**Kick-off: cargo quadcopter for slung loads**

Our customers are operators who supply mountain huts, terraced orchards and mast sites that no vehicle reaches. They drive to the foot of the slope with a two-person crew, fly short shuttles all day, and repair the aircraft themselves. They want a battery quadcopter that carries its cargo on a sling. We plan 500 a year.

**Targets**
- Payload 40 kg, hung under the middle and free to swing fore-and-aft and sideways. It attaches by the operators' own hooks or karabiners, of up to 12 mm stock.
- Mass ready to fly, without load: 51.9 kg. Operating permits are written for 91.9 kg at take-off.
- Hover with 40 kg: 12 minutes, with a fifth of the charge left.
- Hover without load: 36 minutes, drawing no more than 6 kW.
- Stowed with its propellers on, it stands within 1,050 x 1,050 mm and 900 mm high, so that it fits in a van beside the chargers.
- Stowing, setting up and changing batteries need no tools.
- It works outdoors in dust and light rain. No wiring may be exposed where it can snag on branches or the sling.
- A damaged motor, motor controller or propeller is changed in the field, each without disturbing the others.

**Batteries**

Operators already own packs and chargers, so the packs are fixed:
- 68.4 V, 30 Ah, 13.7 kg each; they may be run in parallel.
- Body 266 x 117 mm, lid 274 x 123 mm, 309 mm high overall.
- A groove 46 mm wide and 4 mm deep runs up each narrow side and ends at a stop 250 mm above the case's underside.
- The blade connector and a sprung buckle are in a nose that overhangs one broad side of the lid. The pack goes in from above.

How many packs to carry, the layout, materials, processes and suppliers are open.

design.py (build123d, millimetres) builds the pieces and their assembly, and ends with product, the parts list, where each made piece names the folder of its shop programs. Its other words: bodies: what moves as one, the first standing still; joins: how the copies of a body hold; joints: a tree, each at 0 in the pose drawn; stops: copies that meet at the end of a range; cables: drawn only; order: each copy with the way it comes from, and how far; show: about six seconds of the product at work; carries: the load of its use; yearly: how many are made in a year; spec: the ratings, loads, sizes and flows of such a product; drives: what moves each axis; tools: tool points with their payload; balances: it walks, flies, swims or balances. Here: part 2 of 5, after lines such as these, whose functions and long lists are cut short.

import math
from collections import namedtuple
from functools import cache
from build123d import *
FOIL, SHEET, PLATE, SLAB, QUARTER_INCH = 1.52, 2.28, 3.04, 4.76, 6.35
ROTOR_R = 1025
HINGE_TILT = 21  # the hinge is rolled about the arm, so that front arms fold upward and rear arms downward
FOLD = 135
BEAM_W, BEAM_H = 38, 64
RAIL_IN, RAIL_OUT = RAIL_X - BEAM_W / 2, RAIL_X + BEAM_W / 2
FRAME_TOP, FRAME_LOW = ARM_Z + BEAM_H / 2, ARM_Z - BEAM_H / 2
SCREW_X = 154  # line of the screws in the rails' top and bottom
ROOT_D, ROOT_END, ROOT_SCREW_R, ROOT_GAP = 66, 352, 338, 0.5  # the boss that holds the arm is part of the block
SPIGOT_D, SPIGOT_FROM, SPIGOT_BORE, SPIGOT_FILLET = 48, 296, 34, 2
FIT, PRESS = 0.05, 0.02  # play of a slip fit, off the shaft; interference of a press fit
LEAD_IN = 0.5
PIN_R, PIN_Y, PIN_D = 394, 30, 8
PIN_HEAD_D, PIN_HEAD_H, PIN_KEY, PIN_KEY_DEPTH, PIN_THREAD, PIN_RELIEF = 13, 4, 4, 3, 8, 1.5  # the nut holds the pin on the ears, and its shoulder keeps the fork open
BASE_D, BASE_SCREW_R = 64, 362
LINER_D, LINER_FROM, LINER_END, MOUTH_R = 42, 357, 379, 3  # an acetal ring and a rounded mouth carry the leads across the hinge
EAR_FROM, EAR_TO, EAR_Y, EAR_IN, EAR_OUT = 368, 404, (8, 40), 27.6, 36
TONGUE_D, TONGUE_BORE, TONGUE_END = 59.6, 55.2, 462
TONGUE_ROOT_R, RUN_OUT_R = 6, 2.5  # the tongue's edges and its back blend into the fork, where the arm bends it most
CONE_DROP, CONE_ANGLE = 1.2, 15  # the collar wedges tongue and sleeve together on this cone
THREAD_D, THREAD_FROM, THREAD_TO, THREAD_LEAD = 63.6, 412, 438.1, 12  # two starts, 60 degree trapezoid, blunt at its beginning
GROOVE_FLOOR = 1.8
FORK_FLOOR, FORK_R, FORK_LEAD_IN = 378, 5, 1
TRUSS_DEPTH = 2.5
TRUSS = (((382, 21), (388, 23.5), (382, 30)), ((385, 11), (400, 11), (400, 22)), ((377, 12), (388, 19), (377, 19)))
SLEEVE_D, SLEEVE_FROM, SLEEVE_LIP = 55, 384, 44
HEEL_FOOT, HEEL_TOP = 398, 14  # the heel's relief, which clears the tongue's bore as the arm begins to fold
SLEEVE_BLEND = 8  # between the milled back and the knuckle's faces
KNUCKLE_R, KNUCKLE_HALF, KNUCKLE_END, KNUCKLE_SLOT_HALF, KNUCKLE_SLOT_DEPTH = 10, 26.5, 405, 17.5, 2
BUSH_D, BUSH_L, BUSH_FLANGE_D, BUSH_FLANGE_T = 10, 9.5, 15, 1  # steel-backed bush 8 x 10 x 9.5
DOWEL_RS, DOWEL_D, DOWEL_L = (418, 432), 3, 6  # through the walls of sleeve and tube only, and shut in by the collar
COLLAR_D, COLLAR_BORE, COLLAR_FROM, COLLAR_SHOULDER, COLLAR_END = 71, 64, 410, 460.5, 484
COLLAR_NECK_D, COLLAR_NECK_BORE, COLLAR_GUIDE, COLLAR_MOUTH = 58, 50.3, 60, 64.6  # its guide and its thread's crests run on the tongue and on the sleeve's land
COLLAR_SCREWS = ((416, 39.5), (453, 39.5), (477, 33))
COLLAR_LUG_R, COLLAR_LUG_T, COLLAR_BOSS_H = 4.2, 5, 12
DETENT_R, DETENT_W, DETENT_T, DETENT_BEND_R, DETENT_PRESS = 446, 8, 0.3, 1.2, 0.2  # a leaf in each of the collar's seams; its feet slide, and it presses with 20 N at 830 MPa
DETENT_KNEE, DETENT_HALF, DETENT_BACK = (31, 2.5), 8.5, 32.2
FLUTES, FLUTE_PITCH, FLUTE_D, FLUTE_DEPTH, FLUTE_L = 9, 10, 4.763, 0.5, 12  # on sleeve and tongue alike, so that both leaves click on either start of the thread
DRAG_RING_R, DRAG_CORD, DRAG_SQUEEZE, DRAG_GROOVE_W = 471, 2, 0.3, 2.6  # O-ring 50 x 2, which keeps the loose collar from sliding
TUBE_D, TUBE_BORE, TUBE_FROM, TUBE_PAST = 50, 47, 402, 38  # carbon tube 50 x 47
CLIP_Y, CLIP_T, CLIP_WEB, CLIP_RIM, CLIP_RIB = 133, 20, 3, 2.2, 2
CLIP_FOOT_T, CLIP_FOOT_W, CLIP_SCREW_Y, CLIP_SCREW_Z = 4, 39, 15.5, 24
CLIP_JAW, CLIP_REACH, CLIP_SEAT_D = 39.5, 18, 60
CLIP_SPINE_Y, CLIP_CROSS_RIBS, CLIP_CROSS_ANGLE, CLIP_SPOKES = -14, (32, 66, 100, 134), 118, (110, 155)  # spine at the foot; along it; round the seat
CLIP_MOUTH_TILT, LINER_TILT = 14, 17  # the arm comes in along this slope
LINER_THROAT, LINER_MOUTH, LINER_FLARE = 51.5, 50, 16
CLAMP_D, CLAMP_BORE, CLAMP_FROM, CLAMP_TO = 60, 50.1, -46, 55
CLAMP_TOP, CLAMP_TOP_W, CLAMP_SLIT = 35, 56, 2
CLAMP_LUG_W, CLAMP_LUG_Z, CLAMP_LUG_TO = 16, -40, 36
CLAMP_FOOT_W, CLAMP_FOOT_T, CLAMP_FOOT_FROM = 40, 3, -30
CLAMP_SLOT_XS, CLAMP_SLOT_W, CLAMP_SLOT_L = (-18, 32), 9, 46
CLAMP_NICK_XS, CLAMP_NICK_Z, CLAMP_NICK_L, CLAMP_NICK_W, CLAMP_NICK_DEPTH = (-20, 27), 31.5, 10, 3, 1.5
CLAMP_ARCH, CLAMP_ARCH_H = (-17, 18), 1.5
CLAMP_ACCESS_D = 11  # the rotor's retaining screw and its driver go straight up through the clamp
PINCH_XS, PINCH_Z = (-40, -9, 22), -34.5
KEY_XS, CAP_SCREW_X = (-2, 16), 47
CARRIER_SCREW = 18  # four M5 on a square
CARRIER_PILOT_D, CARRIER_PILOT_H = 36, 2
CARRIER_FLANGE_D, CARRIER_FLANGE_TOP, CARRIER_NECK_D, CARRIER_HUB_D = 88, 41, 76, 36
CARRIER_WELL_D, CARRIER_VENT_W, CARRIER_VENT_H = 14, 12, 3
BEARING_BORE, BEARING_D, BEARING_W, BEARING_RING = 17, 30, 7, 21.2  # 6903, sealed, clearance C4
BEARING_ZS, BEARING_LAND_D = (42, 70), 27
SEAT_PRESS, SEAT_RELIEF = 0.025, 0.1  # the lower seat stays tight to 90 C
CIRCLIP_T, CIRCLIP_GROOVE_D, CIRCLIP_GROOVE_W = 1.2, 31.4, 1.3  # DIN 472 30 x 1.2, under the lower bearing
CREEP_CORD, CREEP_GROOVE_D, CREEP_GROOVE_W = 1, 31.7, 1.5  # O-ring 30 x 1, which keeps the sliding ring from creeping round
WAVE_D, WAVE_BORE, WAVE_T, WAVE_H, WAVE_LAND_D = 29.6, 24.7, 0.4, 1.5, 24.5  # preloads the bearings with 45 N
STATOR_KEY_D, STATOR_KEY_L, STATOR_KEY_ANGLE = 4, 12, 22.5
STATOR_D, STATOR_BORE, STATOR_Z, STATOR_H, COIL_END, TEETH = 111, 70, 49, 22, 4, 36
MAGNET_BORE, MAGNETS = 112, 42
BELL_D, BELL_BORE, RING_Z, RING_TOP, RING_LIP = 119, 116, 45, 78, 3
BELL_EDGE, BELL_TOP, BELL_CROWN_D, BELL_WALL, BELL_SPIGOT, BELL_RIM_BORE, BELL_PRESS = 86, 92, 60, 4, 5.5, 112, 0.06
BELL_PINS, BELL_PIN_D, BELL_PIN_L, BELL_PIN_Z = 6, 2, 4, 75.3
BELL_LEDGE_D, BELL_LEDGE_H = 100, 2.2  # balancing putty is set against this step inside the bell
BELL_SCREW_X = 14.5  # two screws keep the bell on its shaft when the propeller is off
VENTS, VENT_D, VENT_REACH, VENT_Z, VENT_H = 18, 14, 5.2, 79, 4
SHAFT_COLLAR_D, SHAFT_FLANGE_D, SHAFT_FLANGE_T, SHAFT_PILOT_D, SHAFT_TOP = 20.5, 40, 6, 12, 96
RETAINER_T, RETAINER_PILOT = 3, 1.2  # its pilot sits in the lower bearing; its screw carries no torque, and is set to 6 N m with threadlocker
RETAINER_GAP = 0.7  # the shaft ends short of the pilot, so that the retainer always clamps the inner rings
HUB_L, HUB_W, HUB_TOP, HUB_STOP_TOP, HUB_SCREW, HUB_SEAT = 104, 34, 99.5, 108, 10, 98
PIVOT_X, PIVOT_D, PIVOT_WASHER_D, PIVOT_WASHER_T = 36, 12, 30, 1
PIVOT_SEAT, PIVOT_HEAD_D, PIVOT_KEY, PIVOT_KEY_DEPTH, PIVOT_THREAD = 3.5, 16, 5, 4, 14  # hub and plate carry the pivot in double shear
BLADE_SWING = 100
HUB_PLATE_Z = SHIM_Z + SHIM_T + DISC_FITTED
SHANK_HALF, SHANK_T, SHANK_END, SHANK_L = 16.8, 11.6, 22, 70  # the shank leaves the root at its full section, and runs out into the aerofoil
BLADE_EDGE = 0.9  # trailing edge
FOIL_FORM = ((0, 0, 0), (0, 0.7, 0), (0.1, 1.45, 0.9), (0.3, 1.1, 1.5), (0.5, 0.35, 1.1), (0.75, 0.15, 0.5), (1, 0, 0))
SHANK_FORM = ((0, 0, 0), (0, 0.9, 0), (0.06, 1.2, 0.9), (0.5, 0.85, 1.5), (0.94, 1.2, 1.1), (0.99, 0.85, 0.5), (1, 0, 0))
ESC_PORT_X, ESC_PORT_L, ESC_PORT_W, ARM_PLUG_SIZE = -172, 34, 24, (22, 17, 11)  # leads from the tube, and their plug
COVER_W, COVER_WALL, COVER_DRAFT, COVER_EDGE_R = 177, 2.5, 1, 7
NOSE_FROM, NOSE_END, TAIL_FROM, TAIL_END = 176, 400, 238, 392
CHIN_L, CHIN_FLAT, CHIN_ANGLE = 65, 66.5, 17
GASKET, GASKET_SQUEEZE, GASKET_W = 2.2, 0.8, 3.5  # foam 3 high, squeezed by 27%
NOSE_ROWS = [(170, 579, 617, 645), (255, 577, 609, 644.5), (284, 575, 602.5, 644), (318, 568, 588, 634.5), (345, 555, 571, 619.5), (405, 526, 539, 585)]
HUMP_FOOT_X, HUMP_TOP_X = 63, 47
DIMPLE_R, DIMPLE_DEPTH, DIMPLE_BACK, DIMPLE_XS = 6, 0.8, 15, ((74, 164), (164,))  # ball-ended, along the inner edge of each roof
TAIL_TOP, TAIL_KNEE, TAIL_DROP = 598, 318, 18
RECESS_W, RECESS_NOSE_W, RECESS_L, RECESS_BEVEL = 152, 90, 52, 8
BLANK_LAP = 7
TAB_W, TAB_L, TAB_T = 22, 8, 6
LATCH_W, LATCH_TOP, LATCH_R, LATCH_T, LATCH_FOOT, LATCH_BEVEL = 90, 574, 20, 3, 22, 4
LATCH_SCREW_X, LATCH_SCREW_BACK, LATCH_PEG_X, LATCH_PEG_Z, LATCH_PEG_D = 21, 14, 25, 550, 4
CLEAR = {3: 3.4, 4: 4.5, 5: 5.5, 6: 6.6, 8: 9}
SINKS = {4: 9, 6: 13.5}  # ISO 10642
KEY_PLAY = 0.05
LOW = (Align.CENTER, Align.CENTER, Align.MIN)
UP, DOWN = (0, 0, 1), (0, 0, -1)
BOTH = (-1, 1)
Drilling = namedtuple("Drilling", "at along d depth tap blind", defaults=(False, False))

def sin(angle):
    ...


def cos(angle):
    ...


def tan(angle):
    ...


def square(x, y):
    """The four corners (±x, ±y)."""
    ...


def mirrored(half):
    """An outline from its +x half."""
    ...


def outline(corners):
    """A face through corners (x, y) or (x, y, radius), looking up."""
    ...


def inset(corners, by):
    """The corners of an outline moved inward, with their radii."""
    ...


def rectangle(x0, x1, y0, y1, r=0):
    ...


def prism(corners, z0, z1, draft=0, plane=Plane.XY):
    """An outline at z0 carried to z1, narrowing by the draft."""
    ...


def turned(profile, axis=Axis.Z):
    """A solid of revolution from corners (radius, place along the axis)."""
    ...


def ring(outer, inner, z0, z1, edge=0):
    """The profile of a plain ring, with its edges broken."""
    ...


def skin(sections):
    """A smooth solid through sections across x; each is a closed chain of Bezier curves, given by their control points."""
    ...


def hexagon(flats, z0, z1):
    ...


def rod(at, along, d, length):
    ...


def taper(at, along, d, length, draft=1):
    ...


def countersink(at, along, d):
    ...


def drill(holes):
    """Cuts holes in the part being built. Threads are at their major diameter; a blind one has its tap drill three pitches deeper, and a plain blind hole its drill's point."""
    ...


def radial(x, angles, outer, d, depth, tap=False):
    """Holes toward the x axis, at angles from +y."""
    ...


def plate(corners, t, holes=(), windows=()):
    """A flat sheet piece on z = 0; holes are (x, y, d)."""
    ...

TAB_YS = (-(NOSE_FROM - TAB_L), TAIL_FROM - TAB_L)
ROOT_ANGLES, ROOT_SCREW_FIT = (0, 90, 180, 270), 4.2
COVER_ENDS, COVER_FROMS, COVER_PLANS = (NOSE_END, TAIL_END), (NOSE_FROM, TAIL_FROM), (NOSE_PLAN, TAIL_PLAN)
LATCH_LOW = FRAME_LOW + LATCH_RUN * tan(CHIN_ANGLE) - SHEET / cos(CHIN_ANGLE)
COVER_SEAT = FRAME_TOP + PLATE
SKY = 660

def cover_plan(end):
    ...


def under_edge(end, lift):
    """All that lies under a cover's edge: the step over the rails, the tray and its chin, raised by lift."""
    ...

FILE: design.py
def nose_roof(wall):
    """Runs through the rows; each section is a chain of tangent curves over cheeks and hump."""
    sections, beyond = [], COVER_W + 10
    for k, (y, side, foot, crown) in enumerate(NOSE_ROWS):
        a, b = NOSE_ROWS[max(k - 1, 0)], NOSE_ROWS[min(k + 1, len(NOSE_ROWS) - 1)]
        sink = wall * (math.hypot(1, (a[3] - b[3]) / (b[0] - a[0])) - 1)
        half = [(beyond, 440), (beyond, side - (foot - side) / 8), ((COVER_W + HUMP_FOOT_X) / 2, (side + foot) / 2 + 4), (HUMP_FOOT_X, foot), (HUMP_TOP_X, crown)]
        p = [Vector(y, x, z - sink) for x, z, _ in inset(mirrored(half), wall)]
        left = [[p[0], p[1]], [p[1], p[2], p[3] + (p[2] - p[3]) / 4], [p[3] + (p[2] - p[3]) / 4, p[3], (p[3] + p[4]) / 2], [(p[3] + p[4]) / 2, p[4], p[4] + (p[5] - p[4]) / 6]]
        right = [[Vector(v.X, -v.Y, v.Z) for v in run[::-1]] for run in left[::-1]]
        sections.append([*left, [left[-1][-1], right[0][0]], *right, [p[-1], p[0]]])
    return Rot(0, 0, 90) * skin(sections)


def tail_roof(wall):
    side = [(200, 440), (200, TAIL_TOP), (TAIL_KNEE, TAIL_TOP, 150), (TAIL_END + 10, TAIL_TOP - TAIL_DROP), (TAIL_END + 10, 440)]
    return prism(inset(side, wall), -COVER_W - 10, COVER_W + 10, plane=Plane.YZ)


@cache
def cover_body(end, wall=0):
    """A cover as a solid, or with wall the room inside it."""
    with BuildPart() as part:
        add(prism(inset(cover_plan(end), wall), FRAME_LOW - 2, SKY, COVER_DRAFT))
        add((nose_roof, tail_roof)[end](wall), mode=Mode.INTERSECT)
        roof = [f for f in part.faces() if f.normal_at().Z > 0.1]
        walls = [f for f in part.faces() if abs(f.normal_at().Z) < 0.1 and f.center().Y > COVER_FROMS[end] + wall + 6]
        rim = [e for f in roof for e in f.edges() if any(e.is_same(other) for g in walls for other in g.edges())]
        fillet(rim, COVER_EDGE_R - wall)
    return part.part


def recess(grow=0):
    """Plan of the window in the tail cover, which the blank closes."""
    slope = (RECESS_W - RECESS_NOSE_W) / 2 / (RECESS_L - 12)
    return inset(mirrored([(RECESS_W / 2, TAIL_FROM - 30), (RECESS_W / 2, TAIL_FROM + 12, 8), (RECESS_W / 2 - slope * (RECESS_L - 12), TAIL_FROM + RECESS_L, 10)]), -grow)


def recess_window():
    return prism(recess(1), COVER_SEAT - 4, TAIL_TOP - COVER_WALL + 0.5, 1)


def peg_holes(end):
    face = COVER_ENDS[end] - (LATCH_PEG_Z - FRAME_LOW + 2) * tan(COVER_DRAFT)
    return [Drilling((i * LATCH_PEG_X, face, LATCH_PEG_Z), (0, -1, 0), LATCH_PEG_D + 0.2, COVER_WALL + 1) for i in BOTH]


def cover_tabs(end):
    start = COVER_FROMS[end]
    return [rectangle(i * SCREW_X - TAB_W / 2, i * SCREW_X + TAB_W / 2, start - TAB_L - 6, start + 2.5, 2) for i in BOTH]


def cover_shell(end):
    """Outer and inner skin, joined by a flat rim."""
    outer, inner = (cover_body(end, wall).faces().sort_by(Axis.Z) for wall in (0, COVER_WALL))
    rim = Face(outer[0].outer_wire(), [inner[0].outer_wire()])
    return Solid(Shell([*outer[1:], *inner[1:], rim]))


def dimples(end):
    spots = [cover_body(end).find_intersection_points(Axis((i * x, COVER_FROMS[end] + DIMPLE_BACK, SKY), DOWN))[0] for x in DIMPLE_XS[end] for i in BOTH]
    return [Pos(point + normal * (DIMPLE_R - DIMPLE_DEPTH)) * Rot(90, 0, 0) * Solid.make_sphere(DIMPLE_R) for point, normal in spots]


def cover(end, drilled=True):
    with BuildPart() as part:
        add(cover_shell(end))
        add(under_edge(end, GASKET), mode=Mode.SUBTRACT)
        for tab, i in zip(cover_tabs(end), BOTH):
            add(prism(tab, COVER_SEAT + GASKET, COVER_SEAT + TAB_T, 2))
            add(taper((i * SCREW_X, abs(TAB_YS[end]), COVER_SEAT + GASKET), DOWN, 9, GASKET, 2))
            add(taper((i * SCREW_X, abs(TAB_YS[end]), COVER_SEAT + TAB_T), DOWN, CLEAR[4] + 0.2, TAB_T), mode=Mode.SUBTRACT)
        if end:
            add(recess_window(), mode=Mode.SUBTRACT)
            add(prism(recess(RECESS_BEVEL), TAIL_TOP + 0.1, TAIL_TOP - COVER_WALL + 0.4, 76), mode=Mode.SUBTRACT)
        add(dimples(end), mode=Mode.SUBTRACT)
        if drilled:
            drill(peg_holes(end))
    return part.part


def make_nose_cover():
    return cover(0)


def make_tail_cover():
    return cover(1)


def gasket(end):
    with BuildPart() as part:
        add(prism(cover_plan(end), FRAME_LOW - 2, SKY, COVER_DRAFT))
        add(prism(inset(cover_plan(end), GASKET_W), FRAME_LOW - 2, SKY, COVER_DRAFT), mode=Mode.SUBTRACT)
        add(under_edge(end, GASKET), mode=Mode.INTERSECT)
        add(under_edge(end, -GASKET_SQUEEZE), mode=Mode.SUBTRACT)
    return part.part


def make_nose_gasket():
    return gasket(0)


def make_tail_gasket():
    return gasket(1)


BLANK_LOW, BLANK_TOP = COVER_SEAT + GASKET, TAIL_TOP - COVER_WALL
BLANK_FACE = TAIL_FROM + (BLANK_LOW - FRAME_LOW + 2) * tan(COVER_DRAFT)  # the cover's wall, at its rim


def blank_body(wall=0):
    plan = [(x, max(y, BLANK_FACE + COVER_WALL), r or 3) for x, y, r in recess(BLANK_LAP)]
    return prism(inset(plan, wall), BLANK_LOW - wall, BLANK_TOP - wall, COVER_DRAFT)


def make_tail_blank():
    """A cup that is bonded in behind the tail cover's window; its sill carries the gasket across the opening."""
    with BuildPart() as part:
        add(blank_body())
        add(prism(rectangle(-RECESS_W / 2 - 0.7, RECESS_W / 2 + 0.7, BLANK_FACE, BLANK_FACE + COVER_WALL + 1), BLANK_LOW, BLANK_LOW + COVER_WALL, COVER_DRAFT))
        add(blank_body(COVER_WALL), mode=Mode.SUBTRACT)
    return part.part


# The latch plate is drawn on the cover's end face: z out of it, y up it, origin at the tray's lower edge.
LATCH_BEND = CHIN_ANGLE - COVER_DRAFT
LATCH_FOOT_PLANE = Plane(origin=(0, 0, 0), x_dir=(1, 0, 0), z_dir=(0, -cos(LATCH_BEND), sin(LATCH_BEND)))
LATCH_HOLES = [Drilling(LATCH_FOOT_PLANE.from_local_coords((i * LATCH_SCREW_X, -LATCH_SCREW_BACK, LATCH_T)), -LATCH_FOOT_PLANE.z_dir, CLEAR[3], LATCH_T + 1) for i in BOTH]


def make_latch_plate(drilled=True):
    """Its pegs hold the cover's end down, and its foot is screwed under the tray."""
    with BuildPart() as part:
        add(prism(mirrored([(LATCH_W / 2, -LATCH_T / cos(LATCH_BEND), 1), (LATCH_W / 2, LATCH_TOP - LATCH_LOW, LATCH_R)]), 0, LATCH_T, 3))
        face = mirrored([(LATCH_W / 2 + 1, -LATCH_FOOT), (LATCH_W / 2 + 1, LATCH_TOP - LATCH_LOW + 1, LATCH_R + 1)])
        add(prism(face, 0, LATCH_T / 2) + prism(face, LATCH_T / 2, LATCH_T + 0.1, math.degrees(math.atan2(LATCH_BEVEL + 1, LATCH_T / 2))), mode=Mode.INTERSECT)
        add(prism(mirrored([(LATCH_W / 2 - 12, 2), (LATCH_W / 2 - 15, -LATCH_FOOT, 4)]), 0, LATCH_T, plane=LATCH_FOOT_PLANE))
        add([taper((i * LATCH_PEG_X, LATCH_PEG_Z - LATCH_LOW, 0), DOWN, LATCH_PEG_D, 5) for i in BOTH])
        if drilled:
            drill(LATCH_HOLES)
    return part.part


# ---------------------------------------------------------------- arm hinge; x runs along the arm, y toward the pin, z along the pin

def thread_strand(x, start, sweep_angle, floor_r, top_r, floor_w):
    """A piece of right-hand 60 degree trapezoid about the x axis, which passes +y at x; floor_w wide at floor_r."""
    top_w = floor_w + 2 * (top_r - floor_r) * tan(30)
    path = Edge.make_helix(THREAD_LEAD, THREAD_LEAD * sweep_angle / 360, floor_r)
    section = Plane.XZ * outline([(floor_r, -floor_w / 2), (top_r, -top_w / 2), (top_r, top_w / 2), (floor_r, floor_w / 2)])
    strand = Solid.sweep(section, Wire([path]), is_frenet=True)
    return Plane.YZ.offset(x + THREAD_LEAD * start / 360).location * Rot(0, 0, start) * strand


def base_section():
    """The hinge base's solid extrusion, across y and z."""
    with BuildSketch() as sketch:
        Circle(BASE_D / 2)
        for j in BOTH:
            add(outline([(EAR_Y[0], 0), (EAR_Y[0], j * EAR_OUT, 2), (EAR_Y[1], j * EAR_OUT, 2), (EAR_Y[1], j * (EAR_IN - 0.6), 0.5), (EAR_Y[0] + 11, j * (EAR_IN - 0.6), 1), (EAR_Y[0] + 11, 0)]))
    return sketch.face()


EAR_REACH, SPIGOT_R = 55, (SPIGOT_D - FIT) / 2
CONE = [(TONGUE_D / 2, TONGUE_END - CONE_DROP / tan(CONE_ANGLE)), (TONGUE_D / 2 - CONE_DROP, TONGUE_END)]
BASE_BACK = [(SPIGOT_R - 1, SPIGOT_FROM), (SPIGOT_R, SPIGOT_FROM + 1), (SPIGOT_R, ROOT_END, SPIGOT_FILLET), (THREAD_D / 2 - LEAD_IN, ROOT_END), (THREAD_D / 2, ROOT_END + LEAD_IN), (THREAD_D / 2, EAR_FROM),
             (EAR_REACH, EAR_FROM + EAR_REACH - THREAD_D / 2)]
BASE_FRONT = [(EAR_REACH, EAR_TO), (TONGUE_D / 2, EAR_TO, RUN_OUT_R), (TONGUE_D / 2, THREAD_FROM), (THREAD_D / 2, THREAD_FROM), (THREAD_D / 2, THREAD_TO - (THREAD_D - TONGUE_D) / 2 * tan(30)), (TONGUE_D / 2, THREAD_TO), *CONE]
BASE_INSIDE = [(TONGUE_BORE / 2, TONGUE_END), (TONGUE_BORE / 2, FORK_FLOOR), (LINER_D / 2, FORK_FLOOR), (LINER_D / 2, LINER_FROM), (SPIGOT_BORE / 2, LINER_FROM), (SPIGOT_BORE / 2, SPIGOT_FROM, 2), (SPIGOT_BORE / 2 + 3, SPIGOT_FROM)]
FORK_GAP = [(FORK_FLOOR, -EAR_IN, FORK_R), (TONGUE_END + 10, -EAR_IN), (TONGUE_END + 10, EAR_IN), (FORK_FLOOR, EAR_IN, FORK_R)]
TONGUE_OPENING = [(EAR_TO, EAR_REACH), (EAR_TO, 0, TONGUE_ROOT_R), (TONGUE_END + 10, 0), (TONGUE_END + 10, EAR_REACH)]
TRUSS_POCKETS = [[(x, y, 1.3) for x, y in pocket] for pocket in TRUSS]
FEATHER_R, FEATHER_W = THREAD_FROM + 1.75 * THREAD_LEAD, THREAD_LEAD / 2 - GROOVE_FLOOR + 0.4  # the thread's incomplete first ridge, which is cut away
BASE_HOLES = radial(BASE_SCREW_R, (90, 270), THREAD_D, 4, 12, True)
ROOT_TAPS = radial(ROOT_SCREW_R, ROOT_ANGLES, SPIGOT_D, 4, 8, True)
FLUTE_AXES = [(radius * cos(a), radius * sin(a)) for radius in [(TONGUE_D + FLUTE_D) / 2 - FLUTE_DEPTH] for a in [(k - FLUTES // 2) * FLUTE_PITCH for k in range(FLUTES)]]


def flutes(side):
    """The detent's flutes: on the sleeve toward +y, on the tongue toward -y."""
    flute = turned([(0, -FLUTE_L / 2 - FLUTE_D / 2), *[(FLUTE_D / 2, j * (FLUTE_L + FLUTE_D) / 2, FLUTE_D / 2) for j in BOTH], (0, FLUTE_L / 2 + FLUTE_D / 2)], Axis.X)
    return [Pos(DETENT_R, side * y, z) * flute for y, z in FLUTE_AXES]


def make_hinge_base():
    """The fixed half: a spigot, a fork, and a half-round tongue that carries the lock's thread."""
    with BuildPart() as part:
        extrude(Plane.YZ.offset(SPIGOT_FROM) * base_section(), TONGUE_END - SPIGOT_FROM, dir=(1, 0, 0))
        add(turned([*BASE_BACK, *BASE_FRONT, *BASE_INSIDE], Axis.X), mode=Mode.INTERSECT)
        add(prism(TONGUE_OPENING, -EAR_REACH, EAR_REACH), mode=Mode.SUBTRACT)
        add(prism(FORK_GAP, 0, -50, plane=Plane.XZ), mode=Mode.SUBTRACT)
        for x, wide in [*[(THREAD_FROM + k * THREAD_LEAD / 2, GROOVE_FLOOR) for k in range(-1, 4)], (FEATHER_R, FEATHER_W)]:
            add(thread_strand(x, 80, 200, TONGUE_D / 2 + (0.05 if wide == GROOVE_FLOOR else 0.07), THREAD_D / 2 + 0.5, wide), mode=Mode.SUBTRACT)
        for j in BOTH:
            add([prism(pocket, j * EAR_OUT, j * (EAR_OUT - TRUSS_DEPTH)) for pocket in TRUSS_POCKETS], mode=Mode.SUBTRACT)
            lead_in = [(EAR_Y[1] - FORK_LEAD_IN, j * EAR_IN), (EAR_Y[1], j * (EAR_IN + FORK_LEAD_IN)), (EAR_Y[1], j * EAR_IN)]
            add(prism(lead_in, FORK_FLOOR, EAR_TO, plane=Plane.YZ), mode=Mode.SUBTRACT)
        add(flutes(-1), mode=Mode.SUBTRACT)
        drill([*BASE_HOLES, *ROOT_TAPS, Drilling((PIN_R, PIN_Y, EAR_OUT), DOWN, PIN_D, 2 * EAR_OUT)])
    return part.part


LINER_PROFILE = [(SPIGOT_BORE / 2, LINER_FROM), (LINER_D / 2 - 0.05, LINER_FROM), (LINER_D / 2 - 0.05, LINER_END), (SPIGOT_BORE / 2, LINER_END, MOUTH_R)]
LINER_HOLES = radial(BASE_SCREW_R, (90, 270), LINER_D, ROOT_SCREW_FIT, 5)


def make_cable_liner():
    with BuildPart() as part:
        add(turned(LINER_PROFILE, Axis.X))
        drill(LINER_HOLES)
    return part.part


def sleeve_section(stock=0):
    """The hinge sleeve across y and z, or with stock its extrusion. The back fits the tongue and the knuckle fits the fork, so both are milled."""
    with BuildSketch() as sketch:
        Circle((SLEEVE_D - FIT) / 2 + stock)
        add(outline(rectangle(0, PIN_Y + KNUCKLE_R, -KNUCKLE_HALF - stock, KNUCKLE_HALF + stock)))
        fillet(sketch.vertices().filter_by_position(Axis.X, 1, PIN_Y / 2), SLEEVE_BLEND)
        Circle(SLEEVE_LIP / 2 - 0.5, mode=Mode.SUBTRACT)
    return sketch.face()


KNUCKLE_REACH = 49
SLEEVE_OUTSIDE = [(KNUCKLE_REACH, SLEEVE_FROM), (KNUCKLE_REACH, KNUCKLE_END), (TONGUE_D / 2, KNUCKLE_END, 1), *CONE]
SLEEVE_INSIDE = [(TUBE_D / 2 + 0.05 + LEAD_IN, TONGUE_END), (TUBE_D / 2 + 0.05, TONGUE_END - LEAD_IN), (TUBE_D / 2 + 0.05, TUBE_FROM), (SLEEVE_LIP / 2, TUBE_FROM), (SLEEVE_LIP / 2, SLEEVE_FROM, MOUTH_R)]
SLEEVE_PLAN = [(TONGUE_END + 1, -SLEEVE_D / 2 - 1), (HEEL_FOOT, -SLEEVE_D / 2 - 1), (SLEEVE_FROM, HEEL_TOP), (SLEEVE_FROM, PIN_Y + KNUCKLE_R, KNUCKLE_R), (TONGUE_END + 1, PIN_Y + KNUCKLE_R)]
KNUCKLE_SLOT = rectangle(PIN_R + 3.5, PIN_R + 8.5, -KNUCKLE_SLOT_HALF, KNUCKLE_SLOT_HALF, 2.4)
DOWEL_HOLES = [Drilling((r, TONGUE_D / 2, 0), (0, -1, 0), DOWEL_D, DOWEL_L) for r in DOWEL_RS]


def make_hinge_sleeve():
    """The moving half, bonded and pinned on the arm tube. Its heel is relieved so that it can swing out of the tongue, and its land makes the tongue's round whole."""
    with BuildPart() as part:
        extrude(Plane.YZ.offset(SLEEVE_FROM) * sleeve_section(), TONGUE_END - SLEEVE_FROM, dir=(1, 0, 0))
        add(turned(SLEEVE_OUTSIDE + SLEEVE_INSIDE, Axis.X), mode=Mode.INTERSECT)
        add(prism(SLEEVE_PLAN, -30, 30), mode=Mode.INTERSECT)
        add(prism(KNUCKLE_SLOT, -PIN_Y - KNUCKLE_R, -PIN_Y - KNUCKLE_R + KNUCKLE_SLOT_DEPTH, plane=Plane.XZ), mode=Mode.SUBTRACT)
        add(flutes(1), mode=Mode.SUBTRACT)
        drill([Drilling((PIN_R, PIN_Y, KNUCKLE_HALF), DOWN, BUSH_D, 2 * KNUCKLE_HALF), *DOWEL_HOLES])
    return part.part


PIN_SHANK, PIN_FIT = 2 * EAR_OUT - 0.1, 0.02  # f7
PIN_NECK, PIN_TIP, SHANK_R = -PIN_SHANK - PIN_RELIEF, -PIN_SHANK - PIN_RELIEF - PIN_THREAD, (PIN_D - PIN_FIT) / 2
PIN_PROFILE = [(0, PIN_HEAD_H), (PIN_HEAD_D / 2 - 1, PIN_HEAD_H), (PIN_HEAD_D / 2, PIN_HEAD_H - 1), (PIN_HEAD_D / 2, 0), (SHANK_R, 0), (SHANK_R, 0.2 - PIN_SHANK),
               (SHANK_R - 0.2, -PIN_SHANK), (2.3, -PIN_SHANK), (2.3, PIN_NECK), (3, PIN_NECK), (3, PIN_TIP + 0.7), (2.3, PIN_TIP), (0, PIN_TIP)]
PIN_PILOT = Drilling((0, 0, PIN_HEAD_H), DOWN, PIN_KEY, PIN_KEY_DEPTH + 1.5)


def make_hinge_pin():
    with BuildPart() as part:
        add(turned(PIN_PROFILE))
        add(hexagon(PIN_KEY + KEY_PLAY, PIN_HEAD_H - PIN_KEY_DEPTH, PIN_HEAD_H), mode=Mode.SUBTRACT)
        drill([PIN_PILOT])
    return part.part


COLLAR_CONE = [(r, TONGUE_END - (r - CONE[1][0]) / tan(CONE_ANGLE)) for r in (CONE[1][0] - 0.4, COLLAR_GUIDE / 2)]
DRAG_GROOVE = [(r, DRAG_RING_R + j * (DRAG_GROOVE_W / 2 + flare)) for j in (1, -1) for r, flare in [(COLLAR_NECK_BORE / 2, 0.2), (TUBE_D / 2 + DRAG_CORD - DRAG_SQUEEZE, 0)][::j]]

COLLAR_PROFILE = [(COLLAR_MOUTH / 2, COLLAR_FROM), (COLLAR_D / 2, COLLAR_FROM, 1), (COLLAR_D / 2, COLLAR_SHOULDER, 3), (COLLAR_NECK_D / 2, COLLAR_SHOULDER + (COLLAR_D - COLLAR_NECK_D) / 2, 2),
                  (COLLAR_NECK_D / 2, COLLAR_END, 1), (COLLAR_NECK_BORE / 2, COLLAR_END), *DRAG_GROOVE, (COLLAR_NECK_BORE / 2, TONGUE_END + 3), *COLLAR_CONE,
                  (COLLAR_GUIDE / 2, THREAD_TO + 2.4), (COLLAR_BORE / 2, THREAD_TO + 1.2)]
COLLAR_CLEAR, COLLAR_PILOT = 3.9, 2.9


def collar_pins():
    """Clearance holes on the +y side, pilot holes on the other: two halves screw into each other."""
    return [taper((x, j * y, h), DOWN, d, h, 0.5) for x, y in COLLAR_SCREWS for j, d, h in ((1, COLLAR_CLEAR, COLLAR_LUG_T), (-1, COLLAR_PILOT + 0.1, COLLAR_BOSS_H))]


def detent_pockets():
    """In each seam: a slot for the leaf, and a window for its nose."""
    near, far, (knee_y, knee_z) = DETENT_R - DETENT_W / 2 - 0.3, DETENT_R + DETENT_W / 2 + 0.3, DETENT_KNEE
    return [prism(rectangle(near, far, j * y, j * (DETENT_BACK + 0.1)), 0, high, 0.6) for j in BOTH for y, high in ((knee_y - 0.4, DETENT_HALF + 0.5), (COLLAR_GUIDE / 2 - 2, knee_z + 1))]


def make_lock_collar_half():
    (x0, wide), (x1, _), (x2, narrow) = COLLAR_SCREWS
    r = COLLAR_LUG_R
    with BuildPart() as part:
        add(turned(COLLAR_PROFILE, Axis.X))
        split(bisect_by=Plane.XY)
        add(prism(rectangle(COLLAR_FROM + 0.05, COLLAR_END - 0.05, -50, 50), 0, 40, 1), mode=Mode.INTERSECT)
        for j in BOTH:
            add(prism([(x0 - r - 1, j * (COLLAR_BORE / 2 + 1)), (x0 - r - 1, j * (wide + r), r), (x1 + r + 1, j * (wide + r), r), (x1 + r + 1, j * (COLLAR_BORE / 2 + 1))], 0, COLLAR_LUG_T, 2))
            add(prism([(x2 - r - 1, j * (COLLAR_NECK_BORE / 2 + 2)), (x2 - r - 1, j * (narrow + r), r), (x2 + r + 1, j * (narrow + r), r), (x2 + r + 1, j * (COLLAR_NECK_BORE / 2 + 2))], 0, COLLAR_LUG_T, 2))
        add([taper((x, -y, 1), UP, 2 * r - 0.4, COLLAR_BOSS_H - 1, 1.5) for x, y in COLLAR_SCREWS])
        add([thread_strand(THREAD_FROM + k * THREAD_LEAD / 2, 25, 130, COLLAR_GUIDE / 2, COLLAR_MOUTH / 2 + 0.5, GROOVE_FLOOR - 0.2) for k in range(4)])
        add(collar_pins() + detent_pockets(), mode=Mode.SUBTRACT)
    return part.part


# The leaf's inner face, across y and z: a square nose between two knees, and feet that stand on the slot's back
DETENT_TIP = TONGUE_D / 2 - FLUTE_DEPTH - DETENT_PRESS - (DETENT_BEND_R + DETENT_T) * (math.sqrt(2) - 1)
DETENT_LINE = [(DETENT_BACK - DETENT_T, -DETENT_HALF), (DETENT_KNEE[0], DETENT_TIP - DETENT_KNEE[0], DETENT_BEND_R), (DETENT_TIP, 0, DETENT_BEND_R + DETENT_T),
               (DETENT_KNEE[0], DETENT_KNEE[0] - DETENT_TIP, DETENT_BEND_R), (DETENT_BACK - DETENT_T, DETENT_HALF)]


def make_detent_spring():
    with BuildPart() as part:
        with BuildSketch(Plane.YZ.offset(DETENT_R)):
            back = inset([*DETENT_LINE, *[(DETENT_BACK + 10, j * (DETENT_HALF - 1.5)) for j in (1, -1)]], DETENT_T)
            ends = [Vector(*a[:2]) + (Vector(*b[:2]) - Vector(*a[:2])).normalized().rotate(Axis.Z, turn) * DETENT_T for a, b, turn in ((*DETENT_LINE[:2], -90), (*DETENT_LINE[:2:-1], 90))]
            add(outline([*DETENT_LINE, tuple(ends[1])[:2], *back[3:0:-1], tuple(ends[0])[:2]]))
        extrude(amount=DETENT_W / 2, both=True)
    return part.part


TUBE_END = ROTOR_R + TUBE_PAST
ESC_PORT = rectangle(ESC_PORT_X - ESC_PORT_L / 2, ESC_PORT_X + ESC_PORT_L / 2, -ESC_PORT_W / 2, ESC_PORT_W / 2, 8)


def arm_tube(roll):
    with BuildPart() as part:
        add(turned(ring(TUBE_D, TUBE_BORE, TUBE_FROM, TUBE_END), Axis.X))
        add(Pos(ROTOR_R, 0, 0) * prism(ESC_PORT, 0, TUBE_D), mode=Mode.SUBTRACT)
        drill([*[h for r in DOWEL_RS for h in radial(r, (roll, roll + 180), TUBE_D, DOWEL_D + 0.1, 3)], *[h for x in KEY_XS for h in radial(ROTOR_R + x, (0, 180), TUBE_D, 4.1, 3)]])
    return part.part


def make_arm_tube_a():
    return arm_tube(HINGE_TILT)


def make_arm_tube_b():
    return arm_tube(-HINGE_TILT)


# ---------------------------------------------------------------- arm clips


def clip_centre():
    """Where a folded arm passes its clip: out from the rail, and up from the arm axis."""
    folded = Rot(0, 0, -45) * Rot(HINGE_TILT, 0, 0) * Pos(PIN_R, PIN_Y) * Rot(0, 0, FOLD) * Pos(0, -PIN_Y)
    start, way = folded.position, Plane(folded).x_dir
    point = start + way * ((CLIP_Y - start.Y) / way.Y)
    return point.X - RAIL_OUT, point.Z


CLIP_X, CLIP_Z = clip_centre()
CLIP_OUTLINE = [(CLIP_FOOT_T / 2, -30), (24, -30, 8), (CLIP_X - 5, CLIP_Z - CLIP_JAW, 10), (CLIP_X + CLIP_REACH, CLIP_Z - CLIP_JAW, 1), (CLIP_X + CLIP_REACH, CLIP_Z + CLIP_JAW, 1), (CLIP_X - 24, CLIP_Z + CLIP_JAW, 24), (CLIP_FOOT_T / 2, 9)]
CLIP_SCREWS = [(y, z) for y, z in square(CLIP_SCREW_Z, CLIP_SCREW_Y)]


def jaw_opening(d, mouth):
    with BuildSketch() as sketch:
        with Locations(Location((CLIP_X, CLIP_Z), CLIP_MOUTH_TILT)):
            Circle(d / 2)
            Rectangle(60, mouth, align=(Align.MIN, Align.CENTER))
    return sketch.face()


def clip_pockets():
    """A grid: one rib from the foot to the seat, slanting ribs across it, and spokes round the seat."""
    spine = math.degrees(math.atan2(CLIP_Z - CLIP_SPINE_Y, CLIP_X))
    with BuildSketch() as sketch:
        add(outline(inset(CLIP_OUTLINE, CLIP_RIM + 0.2)))
        add(jaw_opening(CLIP_SEAT_D + 2 * CLIP_RIM + 0.4, CLIP_SEAT_D + 2 * CLIP_RIM - 0.6), mode=Mode.SUBTRACT)
        with Locations(*[Location((CLIP_X, CLIP_Z), angle) for angle in CLIP_SPOKES], Location((0, CLIP_SPINE_Y), spine)):
            Rectangle(CLIP_X / cos(spine), CLIP_RIB, align=(Align.MIN, Align.CENTER), mode=Mode.SUBTRACT)
        with Locations(*[Location((along * cos(spine), CLIP_SPINE_Y + along * sin(spine)), CLIP_CROSS_ANGLE) for along in CLIP_CROSS_RIBS]):
            Rectangle(BEAM_H + CLIP_T, CLIP_RIB, mode=Mode.SUBTRACT)
        add(outline(rectangle(CLIP_X + CLIP_REACH - 2 * CLIP_RIM - 2, CLIP_X + CLIP_REACH, CLIP_Z, CLIP_Z + CLIP_JAW)), mode=Mode.SUBTRACT)
    return [f for f in sketch.faces() if f.area > 20]


def clip_pins():
    return [taper((0, y, z), (1, 0, 0), CLEAR[4] + 0.1, CLIP_FOOT_T, 0.5) for y, z in CLIP_SCREWS]


def make_arm_clip():
    with BuildPart() as part:
        add(prism(CLIP_OUTLINE, 0, CLIP_T / 2, 1))
        add(prism(rectangle(-1, CLIP_FOOT_T + 0.15, -BEAM_H / 2, BEAM_H / 2), 0, CLIP_FOOT_W / 2, 0.6))
        extrude(Pos(0, 0, -0.5) * jaw_opening(CLIP_SEAT_D, CLIP_SEAT_D - 1), CLIP_T, dir=UP, taper=-1, mode=Mode.SUBTRACT)
        for pocket in clip_pockets():
            extrude(Pos(0, 0, CLIP_T / 2 + 0.1) * pocket, -(CLIP_T - CLIP_WEB) / 2 - 0.1, taper=1, mode=Mode.SUBTRACT)
        mirror(about=Plane.XY)
        split(bisect_by=Plane.YZ)
        add(clip_pins(), mode=Mode.SUBTRACT)
    return part.part


def make_clip_liner():
    """Rubber; flared both ways for the sloping arm, with lips that the tube snaps past."""
    flare = CLIP_T / 2 * tan(LINER_FLARE)
    with BuildPart() as part:
        extrude(Pos(0, 0, -0.5) * jaw_opening(CLIP_SEAT_D - 0.1, CLIP_SEAT_D - 1.1), CLIP_T, dir=UP, taper=-1)
        add(prism(rectangle(CLIP_X - 40, CLIP_X + CLIP_REACH, CLIP_Z - 50, CLIP_Z + 50), 0, CLIP_T / 2 - 1, 1), mode=Mode.INTERSECT)
        with Locations(Location((CLIP_X, CLIP_Z), LINER_TILT)):
            Cone(LINER_THROAT / 2, LINER_THROAT / 2 + flare, CLIP_T / 2, align=LOW, mode=Mode.SUBTRACT)
            add(prism(rectangle(6, 60, -LINER_MOUTH / 2, LINER_MOUTH / 2), 0, CLIP_T / 2, -LINER_FLARE), mode=Mode.SUBTRACT)
        mirror(about=Plane.XY)
    return part.part


# ---------------------------------------------------------------- motor pod


def clamp_section():
    """The motor clamp's extrusion, across y and z."""
    with BuildSketch() as sketch:
        Circle(CLAMP_D / 2)
        add(outline(mirrored([(CLAMP_TOP_W / 2, CLAMP_TOP, 1), (CLAMP_TOP_W / 2, CLAMP_TOP - 7, 1), (23, CLAMP_TOP - 10, 2), (23, 15)])))
        add(outline(mirrored([(CLAMP_LUG_W / 2, -20), (CLAMP_LUG_W / 2, CLAMP_LUG_Z, 1), (CLAMP_FOOT_W / 2, CLAMP_LUG_Z, 1), (CLAMP_FOOT_W / 2, CLAMP_LUG_Z - CLAMP_FOOT_T, 1)])))
        Circle(CLAMP_BORE / 2, mode=Mode.SUBTRACT)
    return sketch.face()


CLAMP_SLOTS = [rectangle(x - CLAMP_SLOT_W / 2, x + CLAMP_SLOT_W / 2, -CLAMP_SLOT_L / 2, CLAMP_SLOT_L / 2, CLAMP_SLOT_W / 2) for x in CLAMP_SLOT_XS]
CLAMP_TRIMS = [rectangle(CLAMP_LUG_TO, CLAMP_TO + 10, -60, -CLAMP_D / 2 - 0.2, 5), rectangle(CLAMP_FROM - 10, CLAMP_FOOT_FROM, -60, CLAMP_LUG_Z + 1.2, 5),
               rectangle(*CLAMP_ARCH, -60, CLAMP_LUG_Z - CLAMP_FOOT_T + CLAMP_ARCH_H, 5)]
CLAMP_NICKS = [rectangle(x - CLAMP_NICK_L / 2, x + CLAMP_NICK_L / 2, CLAMP_NICK_Z - CLAMP_NICK_W / 2, CLAMP_NICK_Z + CLAMP_NICK_W / 2, CLAMP_NICK_W / 2) for x in CLAMP_NICK_XS]
CLAMP_ACCESS = Drilling((0, 0, CLAMP_LUG_Z - CLAMP_FOOT_T), UP, CLAMP_ACCESS_D, CLAMP_TOP - CLAMP_LUG_Z + CLAMP_FOOT_T)
CLAMP_SET_HOLES = [h for x in (*KEY_XS, CAP_SCREW_X) for h in radial(x, (0, 180), CLAMP_D, 4, 7, True)]
PINCH_HOLES = [Drilling((x, CLAMP_LUG_W / 2, PINCH_Z), (0, -1, 0), CLEAR[4], CLAMP_LUG_W / 2) for x in PINCH_XS]
PINCH_TAPS = [Drilling((x, -CLAMP_LUG_W / 2, PINCH_Z), (0, 1, 0), 4, CLAMP_LUG_W / 2, True) for x in PINCH_XS]
CARRIER_TAPS = [Drilling((x, y, CLAMP_TOP), DOWN, 5, 10, True, True) for x, y in square(CARRIER_SCREW, CARRIER_SCREW)]


def make_motor_clamp():
    with BuildPart() as part:
        extrude(Plane.YZ.offset(CLAMP_FROM) * clamp_section(), CLAMP_TO - CLAMP_FROM, dir=(1, 0, 0))
        add([prism(cut, -CLAMP_D, CLAMP_D, plane=Plane.XZ) for cut in (*CLAMP_SLOTS, *CLAMP_TRIMS)], mode=Mode.SUBTRACT)
        add([prism(nick, j * CLAMP_D, j * (CLAMP_TOP_W / 2 - CLAMP_NICK_DEPTH), plane=Plane.XZ) for nick in CLAMP_NICKS for j in BOTH], mode=Mode.SUBTRACT)
        add(prism(rectangle(CLAMP_FROM, CLAMP_TO, -CLAMP_SLIT / 2, CLAMP_SLIT / 2), 0, -CLAMP_D), mode=Mode.SUBTRACT)
        drill([*CLAMP_SET_HOLES, *PINCH_HOLES, *CARRIER_TAPS, CLAMP_ACCESS, Drilling((0, 0, CLAMP_TOP), DOWN, CARRIER_PILOT_D, CARRIER_PILOT_H + 0.5)])
        drill(PINCH_TAPS)
    return part.part


BEARING_TOP = BEARING_ZS[1] + BEARING_W
CARRIER_LOW, CARRIER_SEAT_TOP = CLAMP_TOP - CARRIER_PILOT_H, STATOR_Z + STATOR_H + 1
CARRIER_OUTSIDE = [((CARRIER_PILOT_D - FIT) / 2 - LEAD_IN, CARRIER_LOW), ((CARRIER_PILOT_D - FIT) / 2, CARRIER_LOW + LEAD_IN), ((CARRIER_PILOT_D - FIT) / 2, CLAMP_TOP), (CARRIER_FLANGE_D / 2, CLAMP_TOP),
                   (CARRIER_FLANGE_D / 2, CARRIER_FLANGE_TOP), (CARRIER_NECK_D / 2, CARRIER_FLANGE_TOP), (CARRIER_NECK_D / 2, STATOR_Z), ((STATOR_BORE - FIT) / 2, STATOR_Z),
                   ((STATOR_BORE - FIT) / 2, CARRIER_SEAT_TOP - 1), ((STATOR_BORE - FIT) / 2 - 1, CARRIER_SEAT_TOP), (CARRIER_HUB_D / 2, CARRIER_SEAT_TOP), (CARRIER_HUB_D / 2, BEARING_TOP)]
# The lower outer ring is pressed in with retaining compound, between shoulder and circlip; the upper one slides on the wave washer. The inner rings slide on, and the retainer clamps them
SEAT_R, FLOAT_R, JOURNAL_R = (BEARING_D - SEAT_PRESS) / 2, (BEARING_D + PRESS / 2) / 2, (BEARING_BORE - PRESS / 2) / 2  # P6, H6 and g5
ENTRY_R, CIRCLIP_Z, CREEP_Z = (BEARING_D + SEAT_RELIEF) / 2, BEARING_ZS[0] - CIRCLIP_GROOVE_W, BEARING_ZS[1] + BEARING_W / 2
CARRIER_GROOVES = [(CIRCLIP_GROOVE_D, CIRCLIP_Z, BEARING_ZS[0]), (CREEP_GROOVE_D, CREEP_Z - CREEP_GROOVE_W / 2, CREEP_Z + CREEP_GROOVE_W / 2)]
WAVE_Z = BEARING_ZS[1] - WAVE_H
CARRIER_INSIDE = [(FLOAT_R + LEAD_IN, BEARING_TOP), (FLOAT_R, BEARING_TOP - LEAD_IN), (FLOAT_R, WAVE_Z), (WAVE_LAND_D / 2, WAVE_Z), (WAVE_LAND_D / 2, WAVE_Z - 4), (BEARING_LAND_D / 2, WAVE_Z - 6),
                  (BEARING_LAND_D / 2, BEARING_ZS[0] + BEARING_W), (SEAT_R, BEARING_ZS[0] + BEARING_W), (SEAT_R, BEARING_ZS[0]), (ENTRY_R, CIRCLIP_Z), (ENTRY_R, CARRIER_LOW + LEAD_IN), (ENTRY_R + LEAD_IN, CARRIER_LOW)]
STATOR_KEY_AT = (STATOR_BORE / 2 * cos(STATOR_KEY_ANGLE), STATOR_BORE / 2 * sin(STATOR_KEY_ANGLE))
STATOR_KEY_Z = STATOR_Z + STATOR_H - STATOR_KEY_L
CARRIER_WELL_R = CARRIER_SCREW * math.sqrt(2) + 0.5
CARRIER_AIRWAYS = [(CARRIER_WELL_R * cos(a), CARRIER_WELL_R * sin(a)) for a in (0, 90, 180, 270)]
CARRIER_VENT = rectangle(CARRIER_WELL_R - CARRIER_VENT_W / 2, CARRIER_FLANGE_D / 2 + 10, -CARRIER_VENT_W / 2, CARRIER_VENT_W / 2, CARRIER_VENT_W / 2)


def make_stator_carrier():
    with BuildPart() as part:
        add(turned(CARRIER_OUTSIDE + CARRIER_INSIDE))
        add([rod((0, 0, low), UP, d, high - low) for d, low, high in CARRIER_GROOVES], mode=Mode.SUBTRACT)
        drill([Drilling((x, y, CARRIER_SEAT_TOP), DOWN, CARRIER_WELL_D, CARRIER_SEAT_TOP - CLAMP_TOP) for x, y in CARRIER_AIRWAYS])
        for d, low in ((CARRIER_WELL_D, CARRIER_FLANGE_TOP), (CLEAR[5], CLAMP_TOP)):
            drill([Drilling((x, y, CARRIER_SEAT_TOP), DOWN, d, CARRIER_SEAT_TOP - low) for x, y in square(CARRIER_SCREW, CARRIER_SCREW)])
        drill([Drilling((*STATOR_KEY_AT, CARRIER_SEAT_TOP), DOWN, STATOR_KEY_D + FIT / 2, CARRIER_SEAT_TOP - STATOR_KEY_Z)])
        with PolarLocations(0, 4):
            add(prism(CARRIER_VENT, CLAMP_TOP, CLAMP_TOP + CARRIER_VENT_H), mode=Mode.SUBTRACT)
    return part.part


BELL_FLOOR = BELL_TOP - BELL_WALL
SHAFT_LOW = BEARING_ZS[0] + RETAINER_PILOT + RETAINER_GAP
SHAFT_OUTSIDE = [(JOURNAL_R - LEAD_IN, SHAFT_LOW), (JOURNAL_R, SHAFT_LOW + LEAD_IN), (JOURNAL_R, BEARING_TOP), (SHAFT_COLLAR_D / 2, BEARING_TOP), (SHAFT_COLLAR_D / 2, BELL_FLOOR - SHAFT_FLANGE_T),
                 (SHAFT_FLANGE_D / 2, BELL_FLOOR - SHAFT_FLANGE_T), (SHAFT_FLANGE_D / 2, BELL_FLOOR), ((SHAFT_PILOT_D - FIT) / 2, BELL_FLOOR), ((SHAFT_PILOT_D - FIT) / 2, SHAFT_TOP - LEAD_IN), ((SHAFT_PILOT_D - FIT) / 2 - LEAD_IN, SHAFT_TOP)]
SHAFT_TAP = Drilling((0, 0, SHAFT_LOW), UP, 6, 15, True, True)
HUB_SCREWS = square(HUB_SCREW, HUB_SCREW)
BELL_SCREWS = [(i * BELL_SCREW_X, 0) for i in BOTH]
SHAFT_HOLES = [Drilling((x, y, BELL_FLOOR), DOWN, d, SHAFT_FLANGE_T + 2, True) for d, places in ((5, HUB_SCREWS), (4, BELL_SCREWS)) for x, y in places]


def make_motor_shaft():
    with BuildPart() as part:
        add(turned([(0, SHAFT_LOW), *SHAFT_OUTSIDE, (0, SHAFT_TOP)]))
        drill([SHAFT_TAP, *SHAFT_HOLES])
    return part.part


SPACER_PROFILE = ring(SHAFT_COLLAR_D, BEARING_BORE + 0.2, BEARING_ZS[0] + BEARING_W, BEARING_ZS[1])
RETAINER_LOW, RETAINER_TOP = BEARING_ZS[0] - RETAINER_T, BEARING_ZS[0] + RETAINER_PILOT
RETAINER_OUTSIDE = [(JOURNAL_R - 0.3, RETAINER_TOP), (JOURNAL_R, RETAINER_TOP - 0.3), (JOURNAL_R, BEARING_ZS[0]), (SHAFT_COLLAR_D / 2, BEARING_ZS[0]), (SHAFT_COLLAR_D / 2, RETAINER_LOW)]


def make_bearing_spacer():
    with BuildPart() as part:
        add(turned(SPACER_PROFILE))
    return part.part


def make_shaft_retainer():
    with BuildPart() as part:
        add(turned([(CLEAR[6] / 2, RETAINER_TOP), *RETAINER_OUTSIDE, (CLEAR[6] / 2, RETAINER_LOW)]))
    return part.part


BELL_LOW, BELL_EAVE, BELL_SPIGOT_R = RING_TOP - BELL_SPIGOT, BELL_EDGE - 2.5, (BELL_BORE + BELL_PRESS) / 2
BELL_OUTSIDE = [(BELL_SPIGOT_R - LEAD_IN, BELL_LOW), (BELL_SPIGOT_R, BELL_LOW + LEAD_IN), (BELL_SPIGOT_R, RING_TOP), (BELL_D / 2, RING_TOP), (BELL_D / 2, BELL_EDGE - 1),
                (BELL_D / 2 - 1.5, BELL_EDGE + 0.5), (BELL_CROWN_D / 2, BELL_TOP)]
BELL_INSIDE = [(SHAFT_PILOT_D / 2, BELL_TOP), (SHAFT_PILOT_D / 2, BELL_FLOOR), (BELL_CROWN_D / 2 - 2, BELL_FLOOR), (BELL_LEDGE_D / 2, BELL_EAVE + BELL_LEDGE_H), (BELL_LEDGE_D / 2, BELL_EAVE),
               (BELL_RIM_BORE / 2, BELL_EAVE), (BELL_RIM_BORE / 2, BELL_LOW)]
VENT_R = (BELL_D + VENT_D) / 2 - VENT_REACH
BELL_PIN_HOLES = [Drilling((BELL_D / 2 * cos(a), BELL_D / 2 * sin(a), BELL_PIN_Z), (-cos(a), -sin(a), 0), BELL_PIN_D, BELL_PIN_L + 0.5) for a in range(0, 360, 360 // BELL_PINS)]


def make_bell_top():
    """Its spigot is whole, pressed into the flux ring and pinned."""
    with BuildPart() as part:
        add(turned(BELL_OUTSIDE + BELL_INSIDE))
        with Locations((0, 0, VENT_Z)), PolarLocations(VENT_R, VENTS):
            Cylinder(VENT_D / 2, VENT_H, align=LOW, mode=Mode.SUBTRACT)
        drill([*BELL_PIN_HOLES, *[Drilling((x, y, BELL_TOP), DOWN, CLEAR[5], BELL_WALL) for x, y in HUB_SCREWS]])
        with Locations(*[(x, y, BELL_TOP) for x, y in BELL_SCREWS]):
            CounterSinkHole(CLEAR[4] / 2, SINKS[4] / 2, BELL_WALL, 90)
    return part.part


FLUX_OUTSIDE = [(BELL_D / 2 + 0.5, RING_Z), (BELL_D / 2 + 0.5, RING_Z + RING_LIP), (BELL_D / 2, RING_Z + RING_LIP + 0.5), (BELL_D / 2, RING_TOP)]
FLUX_INSIDE = [(BELL_BORE / 2, RING_TOP), (BELL_BORE / 2, RING_Z + 2), (BELL_BORE / 2 - 1, RING_Z + 2), (BELL_BORE / 2 - 1, RING_Z)]


def make_flux_ring():
    with BuildPart() as part:
        add(turned(FLUX_OUTSIDE + FLUX_INSIDE))
        drill(BELL_PIN_HOLES)
    return part.part


def make_stator_stack():
    with BuildPart() as part:
        with BuildSketch(Plane.XY.offset(STATOR_Z)):
            Circle(STATOR_D / 2)
            with PolarLocations(0, TEETH, 180 / TEETH):
                add(outline([(x, j * y) for j in BOTH for x, y in [(40, 1.9), (53.5, 3.1), (54, 1), (57, 1)][::-j]]), mode=Mode.SUBTRACT)
            Circle(STATOR_BORE / 2, mode=Mode.SUBTRACT)
            with Locations(STATOR_KEY_AT):
                Circle((STATOR_KEY_D + FIT) / 2, mode=Mode.SUBTRACT)
        extrude(amount=STATOR_H)
    return part.part


def make_stator_windings():
    with BuildPart() as part:
        with BuildSketch(Plane.YZ.offset(41)):
            add(outline(mirrored([(1.6, STATOR_Z - COIL_END + 1), (3.4, STATOR_Z - 1), (3.4, STATOR_Z + STATOR_H + 1.5), (1.6, STATOR_Z + STATOR_H + COIL_END)])))
            add(outline(rectangle(-1.65, 1.65, STATOR_Z, STATOR_Z + STATOR_H)), mode=Mode.SUBTRACT)
        coil = extrude(amount=12, mode=Mode.PRIVATE)
        with PolarLocations(0, TEETH):
            add(coil)
        add(turned(ring(102, 92, STATOR_Z - COIL_END, STATOR_Z - COIL_END + 2)))
    return part.part


def make_magnet_set():
    """Arc magnets in their spacing comb."""
    with BuildPart() as part:
        add(turned(ring(BELL_BORE - 0.1, MAGNET_BORE, RING_Z + 2, STATOR_Z + STATOR_H + 1)))
        with PolarLocations(0, MAGNETS):
            add(prism(rectangle(50, 60, -0.6, 0.6), STATOR_Z - 0.5, RING_TOP), mode=Mode.SUBTRACT)
    return part.part


HUB_STOP = PIVOT_X - (SHANK_HALF - HUB_W / 2 * cos(BLADE_SWING)) / sin(BLADE_SWING)  # the blade's shank meets this corner
HUB_OUTLINE = rectangle(-HUB_L / 2, HUB_L / 2, -HUB_W / 2, HUB_W / 2, HUB_W / 2 - 1)
HUB_WELL_D = 9
PIVOT_XS, PIVOT_LOW, PIVOT_TOP = (-PIVOT_X, PIVOT_X), HUB_TOP - PIVOT_SEAT, HUB_PLATE_Z + SLAB


def make_propeller_hub():
    """The pivots' screws go in from below, where the bell keeps them from backing out."""
    with BuildPart() as part:
        add(prism(HUB_OUTLINE, BELL_TOP, HUB_TOP))
        add(prism(rectangle(-HUB_STOP, HUB_STOP, -HUB_W / 2, HUB_W / 2), HUB_TOP, HUB_STOP_TOP))
        drill([*[Drilling((x, y, HUB_STOP_TOP), DOWN, HUB_WELL_D, HUB_STOP_TOP - HUB_SEAT) for x, y in HUB_SCREWS], *[Drilling((x, 0, HUB_TOP), DOWN, PIVOT_D, PIVOT_SEAT) for x in PIVOT_XS]])
        drill([*[Drilling((x, y, BELL_TOP), UP, CLEAR[5], HUB_SEAT - BELL_TOP) for x, y in HUB_SCREWS], Drilling((0, 0, HUB_STOP_TOP), DOWN, SHAFT_PILOT_D, HUB_STOP_TOP - BELL_TOP),
               *[Drilling((x, 0, BELL_TOP), UP, CLEAR[6], HUB_TOP - BELL_TOP) for x in PIVOT_XS]])
        add([countersink((x, 0, BELL_TOP), UP, SINKS[6]) for x in PIVOT_XS], mode=Mode.SUBTRACT)
    return part.part


HUB_PLATE_HOLES = [(x, y, HUB_WELL_D) for x, y in HUB_SCREWS]


def make_hub_plate():
    """The hub's screws pass through it, so that the propeller comes off whole."""
    with BuildPart() as part:
        add(plate(HUB_OUTLINE, SLAB, HUB_PLATE_HOLES))
        with Locations(*[(x, 0, SLAB) for x in PIVOT_XS]):
            CounterSinkHole(PIVOT_D / 2, PIVOT_HEAD_D / 2, counter_sink_angle=90)
    return part.part


PIVOT_R = (PIVOT_D - 0.03) / 2  # f7
PIVOT_PROFILE = [(PIVOT_R - 0.3, PIVOT_LOW), (PIVOT_R, PIVOT_LOW + 0.3), (PIVOT_R, PIVOT_TOP - PIVOT_HEAD_D / 2 + PIVOT_R), (PIVOT_HEAD_D / 2, PIVOT_TOP), (PIVOT_HEAD_D / 2, PIVOT_TOP + 0.5)]
PIVOT_CROWN = PIVOT_PROFILE[-1][1]
PIVOT_TAP = Drilling((0, 0, PIVOT_LOW), UP, 6, PIVOT_THREAD, True)


def make_pivot_sleeve():
    with BuildPart() as part:
        add(turned([(PIVOT_KEY / 2, PIVOT_LOW), *PIVOT_PROFILE, (PIVOT_KEY / 2, PIVOT_CROWN)]))
        add(hexagon(PIVOT_KEY + KEY_PLAY, PIVOT_CROWN - PIVOT_KEY_DEPTH, PIVOT_CROWN), mode=Mode.SUBTRACT)
        drill([PIVOT_TAP])
    return part.part


def blade_side(row, side, hand):
    """Control points of a section's upper (1) or lower (-1) curve, from the leading edge to the trailing edge."""
    x, lead, trail, height, pitch, thick, camber = row
    full = (1 + cos(180 * min(max(x - SHANK_END, 0) / SHANK_L, 1))) / 2  # the shank is full and blunt; it runs out into an aerofoil
    points = []
    for foil, blunt in zip(FOIL_FORM, SHANK_FORM):
        along, fat, arch = (a + (b - a) * full for a, b in zip(foil, blunt))
        run, half = (lead - trail) * along, fat * thick / 2 / cos(pitch) + (along == 1) * BLADE_EDGE / 2
        points.append(Vector(x, hand * (lead - run), height - run * tan(pitch) + arch * camber + side * half))
    return points


def blade_skin(rows, hand):
    """Pivot at the origin, span along x; hand 1 leads with its +y edge."""
    sides = [[blade_side(row, side, hand) for side in BOTH] for row in rows]
    return skin([[upper, [upper[-1], lower[-1]], lower[::-1]] for lower, upper in sides])
